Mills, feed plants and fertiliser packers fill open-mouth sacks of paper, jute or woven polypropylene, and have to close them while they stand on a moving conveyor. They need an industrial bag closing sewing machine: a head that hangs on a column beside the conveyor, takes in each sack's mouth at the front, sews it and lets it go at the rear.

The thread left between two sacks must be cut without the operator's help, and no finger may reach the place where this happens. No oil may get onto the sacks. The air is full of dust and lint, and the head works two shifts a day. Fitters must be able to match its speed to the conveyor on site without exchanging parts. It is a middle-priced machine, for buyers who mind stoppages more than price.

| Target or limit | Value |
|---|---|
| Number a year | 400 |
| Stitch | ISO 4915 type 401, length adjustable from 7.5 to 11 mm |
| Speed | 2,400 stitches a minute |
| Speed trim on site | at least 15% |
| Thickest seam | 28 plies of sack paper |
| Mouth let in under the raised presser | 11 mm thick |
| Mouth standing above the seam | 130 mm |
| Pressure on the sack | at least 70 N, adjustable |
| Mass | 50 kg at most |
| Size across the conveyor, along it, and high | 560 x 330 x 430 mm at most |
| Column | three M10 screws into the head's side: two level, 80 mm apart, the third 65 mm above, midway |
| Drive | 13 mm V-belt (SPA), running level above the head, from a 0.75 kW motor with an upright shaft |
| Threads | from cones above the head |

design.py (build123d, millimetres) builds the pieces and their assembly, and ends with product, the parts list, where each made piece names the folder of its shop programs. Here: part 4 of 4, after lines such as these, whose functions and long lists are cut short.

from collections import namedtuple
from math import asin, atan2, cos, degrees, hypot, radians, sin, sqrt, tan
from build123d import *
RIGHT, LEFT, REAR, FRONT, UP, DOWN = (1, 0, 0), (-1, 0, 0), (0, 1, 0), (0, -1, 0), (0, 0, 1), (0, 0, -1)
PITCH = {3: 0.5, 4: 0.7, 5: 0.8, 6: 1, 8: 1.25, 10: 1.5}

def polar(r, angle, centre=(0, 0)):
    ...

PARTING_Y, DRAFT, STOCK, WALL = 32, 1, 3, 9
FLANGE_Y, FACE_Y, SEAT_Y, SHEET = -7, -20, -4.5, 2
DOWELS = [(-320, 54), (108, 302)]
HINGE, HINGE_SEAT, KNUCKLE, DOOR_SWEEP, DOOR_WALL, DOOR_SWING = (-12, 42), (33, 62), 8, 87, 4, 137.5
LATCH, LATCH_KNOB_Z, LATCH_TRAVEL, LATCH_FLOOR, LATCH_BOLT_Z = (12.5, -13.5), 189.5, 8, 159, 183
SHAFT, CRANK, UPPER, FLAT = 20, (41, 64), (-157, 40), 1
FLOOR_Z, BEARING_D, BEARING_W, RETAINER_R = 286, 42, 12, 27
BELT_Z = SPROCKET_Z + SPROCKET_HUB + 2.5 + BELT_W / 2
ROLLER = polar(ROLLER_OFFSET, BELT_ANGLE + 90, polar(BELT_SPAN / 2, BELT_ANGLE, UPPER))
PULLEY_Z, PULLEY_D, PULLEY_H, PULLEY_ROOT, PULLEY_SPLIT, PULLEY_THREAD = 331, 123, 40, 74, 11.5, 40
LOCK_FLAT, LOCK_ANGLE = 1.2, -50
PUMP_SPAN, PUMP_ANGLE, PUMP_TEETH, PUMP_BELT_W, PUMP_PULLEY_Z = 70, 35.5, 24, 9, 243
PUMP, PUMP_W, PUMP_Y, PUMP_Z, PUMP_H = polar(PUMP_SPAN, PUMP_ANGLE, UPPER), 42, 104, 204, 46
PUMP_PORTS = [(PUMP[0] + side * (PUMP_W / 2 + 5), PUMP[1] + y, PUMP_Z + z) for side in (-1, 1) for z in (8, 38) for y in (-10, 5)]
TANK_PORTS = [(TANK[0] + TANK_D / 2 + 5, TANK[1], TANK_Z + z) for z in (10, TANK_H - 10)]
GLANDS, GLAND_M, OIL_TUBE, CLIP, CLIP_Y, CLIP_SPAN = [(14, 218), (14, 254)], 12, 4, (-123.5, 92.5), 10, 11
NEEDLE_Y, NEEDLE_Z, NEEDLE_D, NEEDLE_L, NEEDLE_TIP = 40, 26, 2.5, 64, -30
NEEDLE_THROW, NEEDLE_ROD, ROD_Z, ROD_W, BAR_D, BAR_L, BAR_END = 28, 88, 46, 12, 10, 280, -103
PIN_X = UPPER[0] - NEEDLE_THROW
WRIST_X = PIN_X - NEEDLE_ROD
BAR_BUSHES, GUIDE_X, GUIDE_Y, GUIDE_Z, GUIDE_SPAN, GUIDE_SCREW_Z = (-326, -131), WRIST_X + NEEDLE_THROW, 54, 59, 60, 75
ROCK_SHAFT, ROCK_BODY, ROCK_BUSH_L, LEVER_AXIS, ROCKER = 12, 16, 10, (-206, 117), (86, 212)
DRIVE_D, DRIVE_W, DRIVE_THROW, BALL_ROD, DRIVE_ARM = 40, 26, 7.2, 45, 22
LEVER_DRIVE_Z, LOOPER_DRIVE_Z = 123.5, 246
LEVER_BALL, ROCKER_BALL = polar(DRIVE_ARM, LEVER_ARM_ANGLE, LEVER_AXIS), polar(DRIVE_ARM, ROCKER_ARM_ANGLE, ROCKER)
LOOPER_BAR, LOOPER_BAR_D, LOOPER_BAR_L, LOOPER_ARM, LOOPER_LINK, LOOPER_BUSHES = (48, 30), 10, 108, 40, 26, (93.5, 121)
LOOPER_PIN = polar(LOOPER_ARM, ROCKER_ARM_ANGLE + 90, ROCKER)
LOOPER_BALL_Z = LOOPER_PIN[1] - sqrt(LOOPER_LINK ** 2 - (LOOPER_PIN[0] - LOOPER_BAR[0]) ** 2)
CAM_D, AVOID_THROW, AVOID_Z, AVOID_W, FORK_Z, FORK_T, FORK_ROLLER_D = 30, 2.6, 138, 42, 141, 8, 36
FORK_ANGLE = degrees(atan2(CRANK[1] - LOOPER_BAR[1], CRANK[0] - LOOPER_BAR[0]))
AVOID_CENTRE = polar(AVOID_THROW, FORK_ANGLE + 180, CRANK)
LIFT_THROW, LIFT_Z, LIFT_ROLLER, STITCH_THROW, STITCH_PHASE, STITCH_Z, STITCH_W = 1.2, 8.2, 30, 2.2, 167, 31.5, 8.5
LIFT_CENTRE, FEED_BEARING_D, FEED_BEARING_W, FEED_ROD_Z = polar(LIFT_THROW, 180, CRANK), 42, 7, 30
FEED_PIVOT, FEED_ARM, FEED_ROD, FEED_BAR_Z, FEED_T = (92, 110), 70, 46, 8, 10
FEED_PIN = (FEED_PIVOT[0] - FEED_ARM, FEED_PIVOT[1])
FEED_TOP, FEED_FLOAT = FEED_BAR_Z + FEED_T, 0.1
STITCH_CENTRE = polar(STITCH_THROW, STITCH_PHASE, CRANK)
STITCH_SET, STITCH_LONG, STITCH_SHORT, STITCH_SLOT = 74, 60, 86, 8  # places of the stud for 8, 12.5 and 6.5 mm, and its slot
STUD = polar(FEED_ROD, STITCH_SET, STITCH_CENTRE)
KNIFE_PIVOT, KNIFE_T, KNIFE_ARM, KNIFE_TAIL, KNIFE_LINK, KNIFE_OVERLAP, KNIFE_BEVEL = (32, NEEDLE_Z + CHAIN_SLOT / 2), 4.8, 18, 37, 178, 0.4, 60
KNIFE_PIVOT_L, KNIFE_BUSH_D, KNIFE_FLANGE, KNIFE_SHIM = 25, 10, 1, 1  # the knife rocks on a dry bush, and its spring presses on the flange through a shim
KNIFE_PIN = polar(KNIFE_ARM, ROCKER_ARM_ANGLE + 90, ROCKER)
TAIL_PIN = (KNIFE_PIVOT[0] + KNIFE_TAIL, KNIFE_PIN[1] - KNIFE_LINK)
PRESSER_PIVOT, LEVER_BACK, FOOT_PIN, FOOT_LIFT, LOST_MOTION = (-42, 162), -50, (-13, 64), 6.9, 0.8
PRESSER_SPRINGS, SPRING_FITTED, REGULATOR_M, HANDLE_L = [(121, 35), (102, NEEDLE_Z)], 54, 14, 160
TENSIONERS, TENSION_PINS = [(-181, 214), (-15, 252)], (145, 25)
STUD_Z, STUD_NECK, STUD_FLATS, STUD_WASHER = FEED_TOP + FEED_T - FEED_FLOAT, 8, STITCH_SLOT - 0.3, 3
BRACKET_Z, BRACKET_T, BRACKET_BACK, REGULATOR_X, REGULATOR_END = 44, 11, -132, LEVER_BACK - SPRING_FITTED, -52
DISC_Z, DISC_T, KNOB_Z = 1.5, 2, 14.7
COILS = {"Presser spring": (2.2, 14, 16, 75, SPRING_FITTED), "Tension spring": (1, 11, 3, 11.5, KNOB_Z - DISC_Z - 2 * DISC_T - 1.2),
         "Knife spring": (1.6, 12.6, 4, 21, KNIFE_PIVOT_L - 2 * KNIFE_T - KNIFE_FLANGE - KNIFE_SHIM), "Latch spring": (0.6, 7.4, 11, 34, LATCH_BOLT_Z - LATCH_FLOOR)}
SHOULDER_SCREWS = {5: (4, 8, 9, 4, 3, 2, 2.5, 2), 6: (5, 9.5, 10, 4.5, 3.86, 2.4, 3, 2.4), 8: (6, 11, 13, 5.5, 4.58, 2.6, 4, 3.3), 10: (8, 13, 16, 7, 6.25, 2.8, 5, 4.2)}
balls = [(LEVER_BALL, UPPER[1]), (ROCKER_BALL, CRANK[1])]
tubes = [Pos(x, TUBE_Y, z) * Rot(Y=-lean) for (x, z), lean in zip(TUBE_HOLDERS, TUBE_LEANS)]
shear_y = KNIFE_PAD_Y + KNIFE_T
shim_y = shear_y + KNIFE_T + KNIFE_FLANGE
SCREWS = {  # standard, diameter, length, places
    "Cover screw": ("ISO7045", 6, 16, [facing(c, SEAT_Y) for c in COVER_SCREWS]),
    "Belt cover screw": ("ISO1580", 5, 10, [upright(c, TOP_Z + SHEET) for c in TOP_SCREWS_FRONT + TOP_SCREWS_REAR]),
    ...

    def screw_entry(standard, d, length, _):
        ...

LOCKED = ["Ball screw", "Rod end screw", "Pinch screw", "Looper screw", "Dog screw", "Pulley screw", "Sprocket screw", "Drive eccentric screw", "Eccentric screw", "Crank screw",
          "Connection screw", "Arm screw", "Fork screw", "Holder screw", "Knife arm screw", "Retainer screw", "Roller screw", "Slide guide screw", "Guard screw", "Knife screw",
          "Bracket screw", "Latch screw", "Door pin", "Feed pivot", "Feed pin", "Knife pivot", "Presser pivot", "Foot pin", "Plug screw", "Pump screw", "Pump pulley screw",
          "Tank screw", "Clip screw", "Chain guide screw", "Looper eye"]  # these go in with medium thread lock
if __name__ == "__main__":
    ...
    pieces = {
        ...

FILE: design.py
        **{n: {"bought": what} for n, what in (("Cover dowel", "ISO2338 6x16"), ("Lift stop", "ISO2338 8x24"), ("Bracket dowel", "ISO2338 6x16"), ("Strike-off pin", "ISO2338 6x24"), ("Thread pin", "ISO2338 3x20"),
                                               ("Tension pin", "ISO2338 4x20"), ("Needle head nut", "ISO4035 M6"), ("Rod end nut", "ISO4035 M6"),
                                               ("Knife pin nut", "ISO4035 M4"), ("Stud clip", "DIN6799 6"))},
        **{name: screw_entry(*entry) for name, entry in SCREWS.items()}}
    for name in LOCKED:
        pieces[name]["bought"] += ", thread lock"

    def first(*names):
        """Copies by name; a name without a number means its first copy."""
        return [n if n.rpartition("-")[2].isdigit() else n + "-1" for n in names]

    def put(names, *moves):
        """A step; the moves lead from the piece's place outward, each a direction and a distance."""
        return {"put": [n if n[0] == "@" else first(n)[0] for n in names.split(", ")], "path": [[v * far for v in way] for way, far in zip(moves[::2], moves[1::2])]}

    def start(name):
        return {"put": first(name)}

    def group(name, *steps):
        return {"group": name, "steps": list(steps)}

    def screw_in(name, *numbers, then=()):
        """Steps for screws, each along its own axis."""
        standard, d, length, places = SCREWS[name]
        far = length + (SHOULDER_SCREWS[d][1] if standard == "ISO7379" else 4) + 1
        return [put(f"{name}-{k}", tuple(round(v, 4) for v in places[k - 1].z_axis.direction), far, *then) for k in numbers or range(1, len(places) + 1)]

    def oil_line(port, end, *way, d=OIL_TUBE):
        """A bent copper tube, or a thicker hose, from a port of the pump through points; end is its last heading."""
        points = [PUMP_PORTS[port], *way]
        headings = [LEFT if points[0][0] < PUMP[0] else RIGHT, *[Vector(b) - Vector(a) for a, b in zip(points, points[2:])], end]
        return {"d": d, "finish": "copper" if d == OIL_TUBE else "clear", "through": [["frame", p, Vector(h).normalized()] for p, h in zip(points, headings)]}

    def in_clip(side):
        return [(CLIP[0] + side * CLIP_SPAN / 2, CLIP_Y - OIL_TUBE / 2, CLIP[1] + z) for z in (40, 15, -12)]

    def to_tank(k):
        (x, z), port = GLANDS[k], TANK_PORTS[k]
        return [(-25, 82, z), *[(x, y, z) for y in (112, 126, 158, 170)], (x + 10, port[1], (z + port[2]) / 2), port]

    def hinge(name, on, moves, point, axis, span=None, kind="hinge", **more):
        return {"name": name, "type": kind, "on": on, "moves": moves, "at": point, "axis": axis, **({"range": span} if span else {}), **more}

    def spring(copy, a, start, b, way):
        return {"copy": copy, "from": [a, start], "to": [b, Vector(start) + Vector(way) * COILS[copy[:-2]][4]]}

    xz = lambda point, y: (point[0], y, point[1])
    product = {
        "name": "Bag closing sewing head", "yearly": 400, "pieces": pieces, "stands": False, "mounted": ["Housing-1"],
        "bodies": {name: first(*members.split(", ")) for name, members in {
            "frame": "Housing",
            "crankshaft": "Crankshaft, Bearing inner ring, Circlip, Circlip-2, Sprocket, Sprocket key, Sprocket screw, Pulley, Pulley screw, Drive eccentric-2, Drive eccentric screw-2, "
                          "Avoid eccentric, Stitch eccentric, Eccentric screw, Eccentric screw-2, Pulley screw-2, Feed bearing inner ring, Crank pin-2, Lift roller inner ring",
            "pulley half": "Pulley half", "pulley lock": "Pulley lock screw",
            "upper shaft": "Upper shaft, Bearing inner ring-2, Circlip-3, Circlip-4, Sprocket-2, Sprocket key-2, Sprocket screw-2, Drive eccentric, Drive eccentric screw, Needle crank, Crank screw, Crank pin, "
                           "Pump pulley, Pump pulley screw",
            "roller": "Roller outer ring", "pump": "Pump rotor", "lift roller": "Lift roller outer ring",
            "needle rod": "Needle rod, Needle bearing",
            "needle bar": "Needle bar, Bar connection, Connection screw, Wrist pin, Slide block, Needle head nut, Needle head, Needle screw, Needle",
            "lever rod": "Ball rod, Ball race",
            "thread lever": "Lever shaft, Drive arm, Arm screw, Ball, Ball screw, Thread lever, Pinch screw",
            "rocker rod": "Ball rod-2, Ball race-2",
            "rocker": "Rocker shaft, Drive arm-2, Arm screw-2, Ball-2, Ball screw-2, Looper arm, Arm screw-3, Link pin, Take-up lever, Pinch screw-2, Knife arm, Knife arm screw, Knife bush",
            "looper link": "Looper link, Rod end ball, Rod end screw",
            "looper": "Looper bar, Rod end, Rod end nut, Looper fork, Fork screw, Looper holder, Holder screw, Looper, Looper screw, Looper screw-2",
            "fork roller": "Fork roller", "feed rod": "Feed rod, Feed bearing outer ring, Feed bush-2", "feed rocker": "Feed rocker, Feed pivot bush, Feed bush, Feed bush-3",
            "stitch stud": "Stitch stud, Stud clip, Stud washer, Stud screw",
            "feed bar": "Feed bar, Feed pin, Feed dog, Dog screw, Dog screw-2",
            "knife link": "Knife link, Knife pin, Knife pin-2, Knife pin nut, Knife pin nut-2", "knife": "Moving knife, Knife bush-2, Knife pivot bush",
            "foot lever": "Foot lever, Lift handle, Ball knob", "foot": "Presser foot, Foot pin, Finger guard, Finger guard-2", "chaining lever": "Chaining lever",
            "foot regulator": "Regulator", "chaining regulator": "Regulator-2", "needle knob": "Tension knob", "looper knob": "Tension knob-2",
            "door": "Door", "latch": "Latch bolt, Latch screw"}.items()},
        # Bought bushes, pins and bearing cups are drawn at nominal size; bushes and cups are sold oversize for their reamed seats
        "joins": [[*first(*pair.split(", ")), how] for how, pairs in {
            "press": ["Cover dowel, Housing", "Cover dowel-2, Housing", "Main bearing, Housing", "Main bearing-2, Housing", "Needle bar bush, Housing", "Needle bar bush-2, Housing",
                      "Rock shaft bush, Housing", "Rock shaft bush-2, Housing", "Rock shaft bush-3, Front cover", "Rock shaft bush-4, Front cover", "Looper bar bush, Housing",
                      "Looper bar bush-2, Housing", "Bearing inner ring, Crankshaft", "Bearing inner ring-2, Upper shaft", "Crank pin, Needle crank",
                      "Needle bearing, Needle rod", "Wrist pin, Bar connection", "Slide block, Wrist pin", "Ball race, Ball rod", "Ball race-2, Ball rod-2", "Lift stop, Presser bracket",
                      "Tension pin, Front cover", "Tension pin-2, Front cover", "Thread pin, Strike-off block", "Top plug, Front cover",
                      "Link pin, Looper arm", "Crank pin-2, Crankshaft", "Lift roller inner ring, Crank pin-2", "Feed bearing inner ring, Stitch eccentric", "Feed bearing outer ring, Feed rod",
                      "Feed pivot bush, Feed rocker", "Feed bush, Feed rocker", "Feed bush-3, Feed rocker", "Feed bush-2, Feed rod", "Knife bush, Knife arm", "Knife bush-2, Moving knife", "Knife pivot bush, Moving knife", "Roller inner ring, Roller stud",
                      "Bracket dowel, Housing", "Bracket dowel-2, Housing", "Bar seal, Housing", "Bar seal-2, Housing", "Crankshaft seal, Housing",
                      "Rock shaft seal, Front cover", "Rock shaft seal-2, Front cover", "Rock shaft seal-3, Housing"],
            "snap": ["Circlip, Crankshaft", "Circlip-2, Crankshaft", "Circlip-3, Upper shaft", "Circlip-4, Upper shaft", "Front plug, Front cover", "Catch pin, Presser bracket"],
            "clamp": ["Thread lever, Lever shaft", "Take-up lever, Rocker shaft", "Drive arm, Lever shaft", "Drive arm-2, Rocker shaft", "Looper arm, Rocker shaft",
                      "Needle crank, Upper shaft", "Bar connection, Needle bar"],
            "glue": ["Latch screw, Latch bolt"],  # thread lock: this screw is the latch's knob, and is not drawn up tight
            "solder": ["Finger guard, Presser foot", "Finger guard-2, Presser foot"]}.items() for pair in pairs],  # soft solder, so that the sole stays hard
        "joints": [
            hinge("pulley", "frame", "crankshaft", (*CRANK, FLOOR_Z), DOWN, after={"stitch length": 0}),  # it runs with the stud clamped at any setting
            hinge("speed", "crankshaft", "pulley half", (*CRANK, PULLEY_Z + 30), UP, [0, 360 * (PULLEY_H - PULLEY_SPLIT + 1.5) / 1.5], "screw", pitch=1.5, holds_by=first("Pulley lock screw", "Pulley"), comes_out=True, after={"speed lock": -720}),
            # The lock screw, the regulators and the tension knobs can be screwed right out; their ranges are those in use
            hinge("speed lock", "pulley half", "pulley lock", SCREWS["Pulley lock screw"][3][0].position, (*polar(1, LOCK_ANGLE + 90), 0), [-720, 0], "screw", pitch=PITCH[8]),
            hinge("upper shaft", "frame", "upper shaft", (*UPPER, FLOOR_Z), DOWN),
            hinge("roller", "frame", "roller", (*ROLLER, BELT_Z), DOWN),
            hinge("pump", "frame", "pump", (*PUMP, PUMP_PULLEY_Z), DOWN),
            hinge("lift roller", "crankshaft", "lift roller", (*LIFT_CENTRE, LIFT_Z + 4.5), UP),
            hinge("needle rod", "upper shaft", "needle rod", (PIN_X, NEEDLE_Y, ROD_Z + 6), UP),
            hinge("needle", "frame", "needle bar", (WRIST_X, NEEDLE_Y, NEEDLE_Z), RIGHT, [0, 2 * NEEDLE_THROW], "slide"),
            hinge("lever rod", "upper shaft", "lever rod", (*polar(DRIVE_THROW, 0, UPPER), LEVER_BALL[1]), UP, kind="turn-slide"),
            hinge("thread lever", "frame", "thread lever", xz(LEVER_AXIS, 0), FRONT),
            hinge("rocker rod", "crankshaft", "rocker rod", (*polar(DRIVE_THROW, 180, CRANK), ROCKER_BALL[1]), UP, kind="turn-slide"),
            hinge("rocker", "frame", "rocker", xz(ROCKER, 0), REAR),
            hinge("looper link", "rocker", "looper link", xz(LOOPER_PIN, 14), FRONT),

            hinge("looper", "frame", "looper", (*LOOPER_BAR, LOOPER_BUSHES[1]), UP, kind="turn-slide"),
            hinge("fork roller", "crankshaft", "fork roller", (*AVOID_CENTRE, FORK_Z + 4), UP, kind="turn-slide"),

            hinge("feed rocker", "frame", "feed rocker", (*FEED_PIVOT, FEED_TOP + 10), UP),
            # The stud has no pivot: it is pushed along the rocker's arc slot and clamped by its screw
            hinge("stitch length", "feed rocker", "stitch stud", (*STITCH_CENTRE, STUD_Z), UP, [STITCH_LONG - STITCH_SET, STITCH_SHORT - STITCH_SET], holds_by=first("Stitch stud", "Feed rocker")),
            hinge("feed rod", "crankshaft", "feed rod", (*STITCH_CENTRE, FEED_ROD_Z + 5), UP),
            hinge("feed bar", "feed rocker", "feed bar", (*FEED_PIN, FEED_TOP + 5), UP),
            hinge("knife link", "rocker", "knife link", xz(KNIFE_PIN, shear_y + 2), FRONT),
            hinge("knife", "frame", "knife", xz(KNIFE_PIVOT, shear_y + 2), FRONT),
            hinge("foot lift", "frame", "foot lever", (*PRESSER_PIVOT, 35), DOWN, [0, FOOT_LIFT]),  # 0 is on the raised dog; as the dog sinks, the foot drops 1.5 mm to the plate
            hinge("foot", "foot lever", "foot", (*FOOT_PIN, 27), UP, [-4.5, 9], after={"foot lift": FOOT_LIFT}, holds_by="load"),
            hinge("chaining", "foot lever", "chaining lever", (*PRESSER_PIVOT, NEEDLE_Z), DOWN, [-degrees(LOST_MOTION / (PRESSER_PIVOT[1] - FOOT_PIN[1])), 0.6]),
            # The springs' load on their threads keeps regulators and knobs set
            *[hinge(name, "frame", name, (REGULATOR_X - 15, *c), RIGHT, [-2400, 720], "screw", pitch=1.5, holds_by=[f"Presser spring-{k}", f"Regulator-{k}"])
              for k, name, c in zip((1, 2), ("foot regulator", "chaining regulator"), PRESSER_SPRINGS)],
            *[hinge(name, "frame", name, xz(c, FACE_Y - KNOB_Z), REAR, [-1080, 720], "screw", pitch=PITCH[5], holds_by=[f"Tension spring-{k}", f"Tension knob-{k}"])
              for k, name, c in zip((1, 2), ("needle knob", "looper knob"), TENSIONERS)],
            hinge("door", "frame", "door", (25, *HINGE), RIGHT, [0, DOOR_SWING], after={"latch": LATCH_TRAVEL}, holds_by="hand"),
            hinge("latch", "door", "latch", (*LATCH, LATCH_KNOB_Z), DOWN, [0, LATCH_TRAVEL], "slide")],
        "stops": [{"joint": "foot lift", "at": 0, "between": first("Presser foot", "Feed dog")}, {"joint": "foot lift", "at": FOOT_LIFT, "between": first("Foot lever", "Lift stop")}, {"joint": "door", "at": DOOR_SWING, "between": first("Door", "Housing")},
                  *[{"joint": "latch", "at": end, "between": first("Latch screw", "Door")} for end in (0, LATCH_TRAVEL)]],
        "loops": [
            {"between": ["needle rod", "needle bar"], "at": (WRIST_X, NEEDLE_Y, ROD_Z + 6), "axis": UP},
            {"between": ["lever rod", "thread lever"], "type": "ball", "at": xz(*balls[0])},
            {"between": ["rocker rod", "rocker"], "type": "ball", "at": xz(*balls[1])},
            {"between": ["looper link", "looper"], "type": "ball", "at": (*LOOPER_BAR, LOOPER_BALL_Z)},
            {"between": ["looper", "fork roller"], "type": "slot", "at": (*AVOID_CENTRE, FORK_Z + 4), "axis": UP, "along": (*polar(1, FORK_ANGLE), 0)},
            {"between": ["feed rod", "stitch stud"], "at": (*STUD, FEED_ROD_Z + 5), "axis": UP},
            {"between": ["feed bar", "lift roller"], "type": "slot", "at": (*LIFT_CENTRE, LIFT_Z + 4.5), "axis": UP, "along": REAR},
            {"between": ["knife link", "knife"], "at": xz(TAIL_PIN, shear_y + 2), "axis": FRONT}],
        "couples": [{"follows": "upper shaft", "drive": "pulley", "between": ["Sprocket-2", "Sprocket-1"], "belt": "Belt-1"},
                    {"follows": "pump", "drive": "upper shaft", "between": ["Pump rotor-1", "Pump pulley-1"], "belt": "Pump belt-1"},
                    {"follows": "roller", "drive": "pulley", "between": ["Roller outer ring-1", "Sprocket-1"], "belt": "Belt-1", "crossed": True}],
        "followers": [{"joint": "chaining", "between": first("Chaining lever", "Feed dog", "Throat plate", "Foot lever"), "toward": -1}],
        "springs": [spring("Presser spring-1", "foot regulator", (REGULATOR_X, *PRESSER_SPRINGS[0]), "foot lever", RIGHT),
                    spring("Presser spring-2", "chaining regulator", (REGULATOR_X, *PRESSER_SPRINGS[1]), "chaining lever", RIGHT),
                    spring("Tension spring-1", "needle knob", xz(TENSIONERS[0], FACE_Y - KNOB_Z), "frame", REAR),
                    spring("Tension spring-2", "looper knob", xz(TENSIONERS[1], FACE_Y - KNOB_Z), "frame", REAR),
                    spring("Knife spring-1", "frame", xz(KNIFE_PIVOT, shim_y + KNIFE_SHIM), "frame", REAR), spring("Latch spring-1", "door", (*LATCH, LATCH_FLOOR), "latch", UP)],
        "cables": [oil_line(4, LEFT, *to_tank(0), d=6), oil_line(7, LEFT, *to_tank(1), d=6),  # from the tank, and back to it
                   oil_line(0, DOWN, (-135, 58, 200), (-127, 28, 180), *in_clip(-1), (*in_clip(-1)[0][:2], WALL + 2)),  # sucks the needle room empty
                   oil_line(5, DOWN, (-25, 104, 210), (8, 100, 208), (20, 98, 185), (20, 98, 138)),  # sucks the room of the looper drive empty
                   oil_line(1, (*polar(1, 135), 0), (-136, 76, 198), (-124, 46, 184), (-118, 16, 165), *in_clip(1), (-124, 10, ROD_Z + ROD_W + 0.5)),  # jet on the crank pin's needles
                   oil_line(2, LEFT, (-138, 62, 218), (-122, 54, 205), (-115, 52, 180), (-114, 44, 163), (UPPER[0] + 36, UPPER[1], LEVER_DRIVE_Z + DRIVE_W - 2)),  # jet on the thread lever's strap and ball
                   oil_line(3, DOWN, (-165, 80, 222), (-200, 55, 185), (-224, 36, 150), (-231, 36, 122), (GUIDE_X, NEEDLE_Y, 96), (GUIDE_X, NEEDLE_Y, 72)),  # slide block, wrist pin and needle bar
                   oil_line(6, RIGHT, (CRANK[0] - 37, CRANK[1], LOOPER_DRIVE_Z - 2.5))],  # jet on the looper's strap, which throws it on to ball, link and fork
        "order": [
            start("Housing"), put("Cover dowel, Cover dowel-2", FRONT, 12), put("Needle bar bush", LEFT, 40), put("Needle bar bush-2", RIGHT, 40), put("Main bearing", DOWN, 90),
            put("Main bearing-2", UP, 260), put("Looper bar bush-2", UP, 20, FRONT, 50), put("Looper bar bush", DOWN, 115), put("Rock shaft bush", FRONT, 80), put("Rock shaft bush-2", REAR, 25),
            put("Bar seal", RIGHT, 20), put("Bar seal-2", DOWN, 100), put("Crankshaft seal", UP, 10, FRONT, 90), put("Rock shaft seal-3", REAR, 10),
            group("lever shaft", start("Lever shaft"), put("Drive arm", REAR, 35), *screw_in("Arm screw", 1)), put("@lever shaft", FRONT, 80),
            group("rocker shaft", start("Rocker shaft"), put("Drive arm-2", REAR, 95), *screw_in("Arm screw", 2)), put("@rocker shaft", FRONT, 160),
            *[step for k, way in ((1, DOWN), (2, UP)) for step in (
                group(f"ball rod {k}", start(f"Drive eccentric-{k}"), put(f"Ball rod-{k}", way, 30), put(f"Ball race-{k}, Ball-{k}", FRONT, 15)), put(f"@ball rod {k}", FRONT, 100))],
            *screw_in("Ball screw", then=(FRONT, 50)),
            group("needle drive", start("Needle rod"), put("Needle bearing", UP, 15), put("Crank pin", DOWN, 35), put("Needle crank", UP, 20), *screw_in("Crank screw"), put("Wrist pin", DOWN, 25),
                  put("Bar connection", DOWN, 15), put("Slide block", UP, 10)), put("@needle drive", FRONT, 80),
            put("Slide guide", UP, 9, FRONT, 60), *screw_in("Slide guide screw"), put("Needle bar", LEFT, 250), *screw_in("Connection screw", then=(FRONT, 20)),
            group("looper fork", start("Avoid eccentric"), put("Fork roller", DOWN, 15), put("Looper fork", (*polar(-1, FORK_ANGLE), 0), 35)), put("@looper fork", FRONT, 90),
            group("pump drive", {"put": first("Oil pump", "Pump rotor")}, put("Pump pulley", UP, 30), {"put": ["Pump belt-1"], "in_place": "wound"}), put("@pump drive", FRONT, 120), *screw_in("Pump screw", then=(FRONT, 90)),
            *[step for k, shaft in ((2, "Upper shaft"), (1, "Crankshaft")) for step in (
                group(shaft.lower(), start(shaft), put(f"Circlip-{2 * k - 1}", UP, 105), put(f"Bearing inner ring-{k}, Bearing outer ring-{k}", UP, 105), put(f"Circlip-{2 * k}", UP, 90)),
                put("@" + shaft.lower(), UP, 325), put(f"Bearing retainer-{k}", UP, 90))],
            *screw_in("Retainer screw", then=(UP, 30)), *screw_in("Pump pulley screw", then=(FRONT, 20)), *screw_in("Drive eccentric screw", then=(FRONT, 40)), *screw_in("Eccentric screw", 1, then=(UP, 10, FRONT, 40)),
            put("Sprocket key, Sprocket key-2", FRONT, 70), put("Oil tank", REAR, 15), *screw_in("Tank screw"), put("Hose gland, Hose gland-2, Breather", REAR, 12), put("Tube clip", FRONT, 15), *screw_in("Clip screw"),
            group("belt drive", start("Sprocket"), put("Sprocket-2", UP, 40), {"put": ["Belt-1"], "in_place": "wound"}), put("@belt drive", UP, 90), *screw_in("Sprocket screw", then=(FRONT, 40)),
            group("roller", start("Roller stud"), put("Roller inner ring, Roller outer ring", UP, 25)), put("@roller", UP, 45), *screw_in("Roller screw"),
            group("stitch drive", start("Feed rocker"), put("Feed pivot bush, Feed bush", UP, 25), put("Feed bush-3", UP, 15), put("Stitch stud", UP, 12), put("Stud washer", DOWN, 10), *screw_in("Stud screw"),
                  group("feed rod", start("Feed rod"), put("Feed bush-2", UP, 12), put("Feed bearing inner ring, Feed bearing outer ring", UP, 12), put("Stitch eccentric", UP, 12)),
                  put("@feed rod", UP, 16), put("Stud clip", LEFT, 14), put("Feed bar", DOWN, 15), *screw_in("Feed pin"), put("Feed dog", LEFT, 30), *screw_in("Dog screw")),
            put("@stitch drive", DOWN, 60), *screw_in("Feed pivot", then=(DOWN, 30)), *screw_in("Eccentric screw", 2, then=(FRONT, 8, DOWN, 60)),
            group("lift roller", start("Crank pin-2"), put("Lift roller inner ring, Lift roller outer ring", UP, 32)), put("@lift roller", DOWN, 45),
            group("looper link", start("Looper link"), put("Rod end, Rod end ball", REAR, 15), *screw_in("Rod end screw"), put("Rod end nut", DOWN, 20)), put("@looper link", UP, 15, FRONT, 50),
            put("Looper bar", DOWN, 160), *screw_in("Fork screw", then=(FRONT, 20)),
            group("looper", start("Looper holder"), *screw_in("Holder screw"), put("Looper", DOWN, 10), *screw_in("Looper screw")), put("@looper", DOWN, 65),
            put("Needle guard", RIGHT, 0.1, DOWN, 35), *screw_in("Guard screw", then=(DOWN, 10)),
            group("looper arm", start("Looper arm"), put("Link pin", REAR, 15), *screw_in("Arm screw", 3)), put("@looper arm", FRONT, 55),
            put("Fixed knife", REAR, 10), *screw_in("Knife screw"),
            group("cutter", start("Knife arm"), *screw_in("Knife arm screw"), put("Knife bush", REAR, 10), put("Knife link", FRONT, 10), *screw_in("Knife pin", 1),
                  put("Moving knife", REAR, 10), put("Knife bush-2, Knife pivot bush", REAR, 10), *screw_in("Knife pin", 2),
                  put("Knife pin nut, Knife pin nut-2", FRONT, 8)), put("@cutter", REAR, 20), put("Knife shim", REAR, 15), put("Knife spring", REAR, 15), *screw_in("Knife pivot"),
            put("Knife cover, Knife guard", REAR, 30), *screw_in("Knife cover screw"), put("Throat plate", LEFT, 15), *screw_in("Plate screw"),
            group("needle", start("Needle head"), put("Needle head nut", LEFT, 15), put("Needle", RIGHT, 15), *screw_in("Needle screw")), put("@needle", RIGHT, 18, FRONT, 60), put("Bar guard", LEFT, 55),
            # On the bench both levers swing wide, so that their springs go in at free length
            group("presser", start("Presser bracket"), put("Lift stop", UP, 30), put("Foot lever", DOWN, 30), put("Chaining lever", UP, 0.01, RIGHT, 0.01, DOWN, 30), *screw_in("Presser pivot"),
                  put("Presser spring", LEFT, 5.5, DOWN, 40), put("Presser spring-2", LEFT, 5.5, DOWN, 40), put("Regulator, Regulator-2", LEFT, 60), put("Lift handle", LEFT, 20), put("Ball knob", LEFT, 15), put("Catch pin", UP, 30),
                  group("foot", start("Presser foot"), put("Finger guard, Finger guard-2", LEFT, 10)), put("@foot", RIGHT, 25), *screw_in("Foot pin")),
            put("Deflector", REAR, 70), *screw_in("Deflector screw"), put("@presser", REAR, 1, DOWN, 90), *screw_in("Bracket screw"), put("Bracket dowel, Bracket dowel-2", REAR, 20),
            put("Chain guide", UP, 5, REAR, 80), *screw_in("Chain guide screw"),
            group("front cover", start("Front cover"), put("Rock shaft bush-3, Rock shaft bush-4, Tension pin, Tension pin-2, Front plug", FRONT, 30),
                  put("Rock shaft seal, Rock shaft seal-2, Looper eye, Looper eye-2", FRONT, 20)), put("@front cover", FRONT, 30), *screw_in("Cover screw"),
            put("Thread lever", FRONT, 30), put("Take-up lever", FRONT, 15), *screw_in("Pinch screw", 2, then=(FRONT, 20)), *screw_in("Pinch screw", 1, then=(FRONT, 20)),
            put("Lever cover, Take-up cover, Needle guide", FRONT, 45), *screw_in("Small cover screw"), put("Thread guide, Thread guide-2", FRONT, 10), *screw_in("Guide screw"),
            put("Tension post, Tension post-2", FRONT, 20), put("Tube holder, Tube holder-2", FRONT, 20), *screw_in("Stem screw", 1, 3), *screw_in("Stem screw", 2, then=(LEFT, 45)), *screw_in("Stem screw", 4, then=(UP, 65)),
            *[put(names, FRONT, 25) for names in ("Tension disc, Tension disc-3", "Tension disc-2, Tension disc-4", "Ferrule, Ferrule-2", "Tension spring, Tension spring-2", "Tension knob, Tension knob-2")],
            group("guide rods", start("Strike-off block"), put("Strike-off pin, Thread pin", FRONT, 30), put("Long rod", LEFT, 130), put("Short rod", LEFT, 10), *screw_in("Strike-off screw"),
                  put("Rod support", LEFT, 25), put("Rod support-2", RIGHT, 15), put("Cord eyelet", RIGHT, 15), *screw_in("Rod screw")), put("@guide rods", FRONT, 20), *screw_in("Support screw"),
            group("eyelet", start("Eyelet holder"), put("U-eyelet", RIGHT, 20), *screw_in("Eyelet screw")), put("@eyelet", FRONT, 30), put("Eyelet rod", LEFT, 60), *screw_in("Eyelet rod screw"),
            put("Belt cover", UP, 50), *screw_in("Belt cover screw"), put("Top plug", UP, 10), put("Pulley", UP, 45), *screw_in("Pulley screw"), put("Pulley half", UP, 35), *screw_in("Pulley lock screw"),
            *[put(f"Thread tube-{k}", tuple(t.z_axis.direction), 55) for k, t in enumerate(tubes, 1)], *screw_in("Tube screw"),
            group("door", start("Door"), put("Latch spring", UP, 50), put("Latch bolt", UP, 30), *screw_in("Latch screw")),
            put("@door", FRONT, 80), put("Door pin", LEFT, 55, FRONT, 40),
            put("Bed cover", DOWN, 10), *screw_in("Bed cover screw"), *screw_in("Plug screw")],
        "show": [{"move": {"foot lift": FOOT_LIFT, "stitch length": STITCH_LONG - STITCH_SET}, "seconds": 0.6}, {"move": {"foot lift": 0}, "seconds": 0.6},
                 {"move": {"pulley": 1080, "stitch length": STITCH_LONG - STITCH_SET}, "seconds": 5, "steady": True}],
        "tolerances": {
            # The dowels and the seats of the rock shafts are reamed in one set-up on each casting; the slide guide's slot lies over the needle bar within the play of its block
            **{name: {"general": "ISO 2768-mK", "datums": [(-240, 0, 4), xz(DOWELS[0], depths[0])],
                      "features": [{"at": xz(c, y), "size": "H7", "position": 0.05} for c, y in zip((DOWELS[0], LEVER_AXIS, ROCKER), depths)] + more}
               for name, depths, more in (
                   ("Housing", (5, 65, 130), [{"at": (BAR_BUSHES[1] + 10, NEEDLE_Y, NEEDLE_Z), "size": "H7", "position": 0.06},
                                              *[{"at": (GUIDE_X + s * GUIDE_SPAN / 2, GUIDE_Y, GUIDE_SCREW_Z + 5.5), "place": 0.04} for s in (-1, 1)]]),
                   ("Front cover", (-4, -4, -4), []))},
            "Slide guide": {"general": "ISO 2768-mK", "datums": [(0, GUIDE_Y - NEEDLE_Y, 12)], "features": [{"at": (0, y, 4), "place": 0.03} for y in (-8, 8)]},
            "together": [["Housing", "Presser bracket"]]},
        "spec": {"rpm": 2750, "mates": [["Housing-1", "M10"]], "grams": 41000},
    }
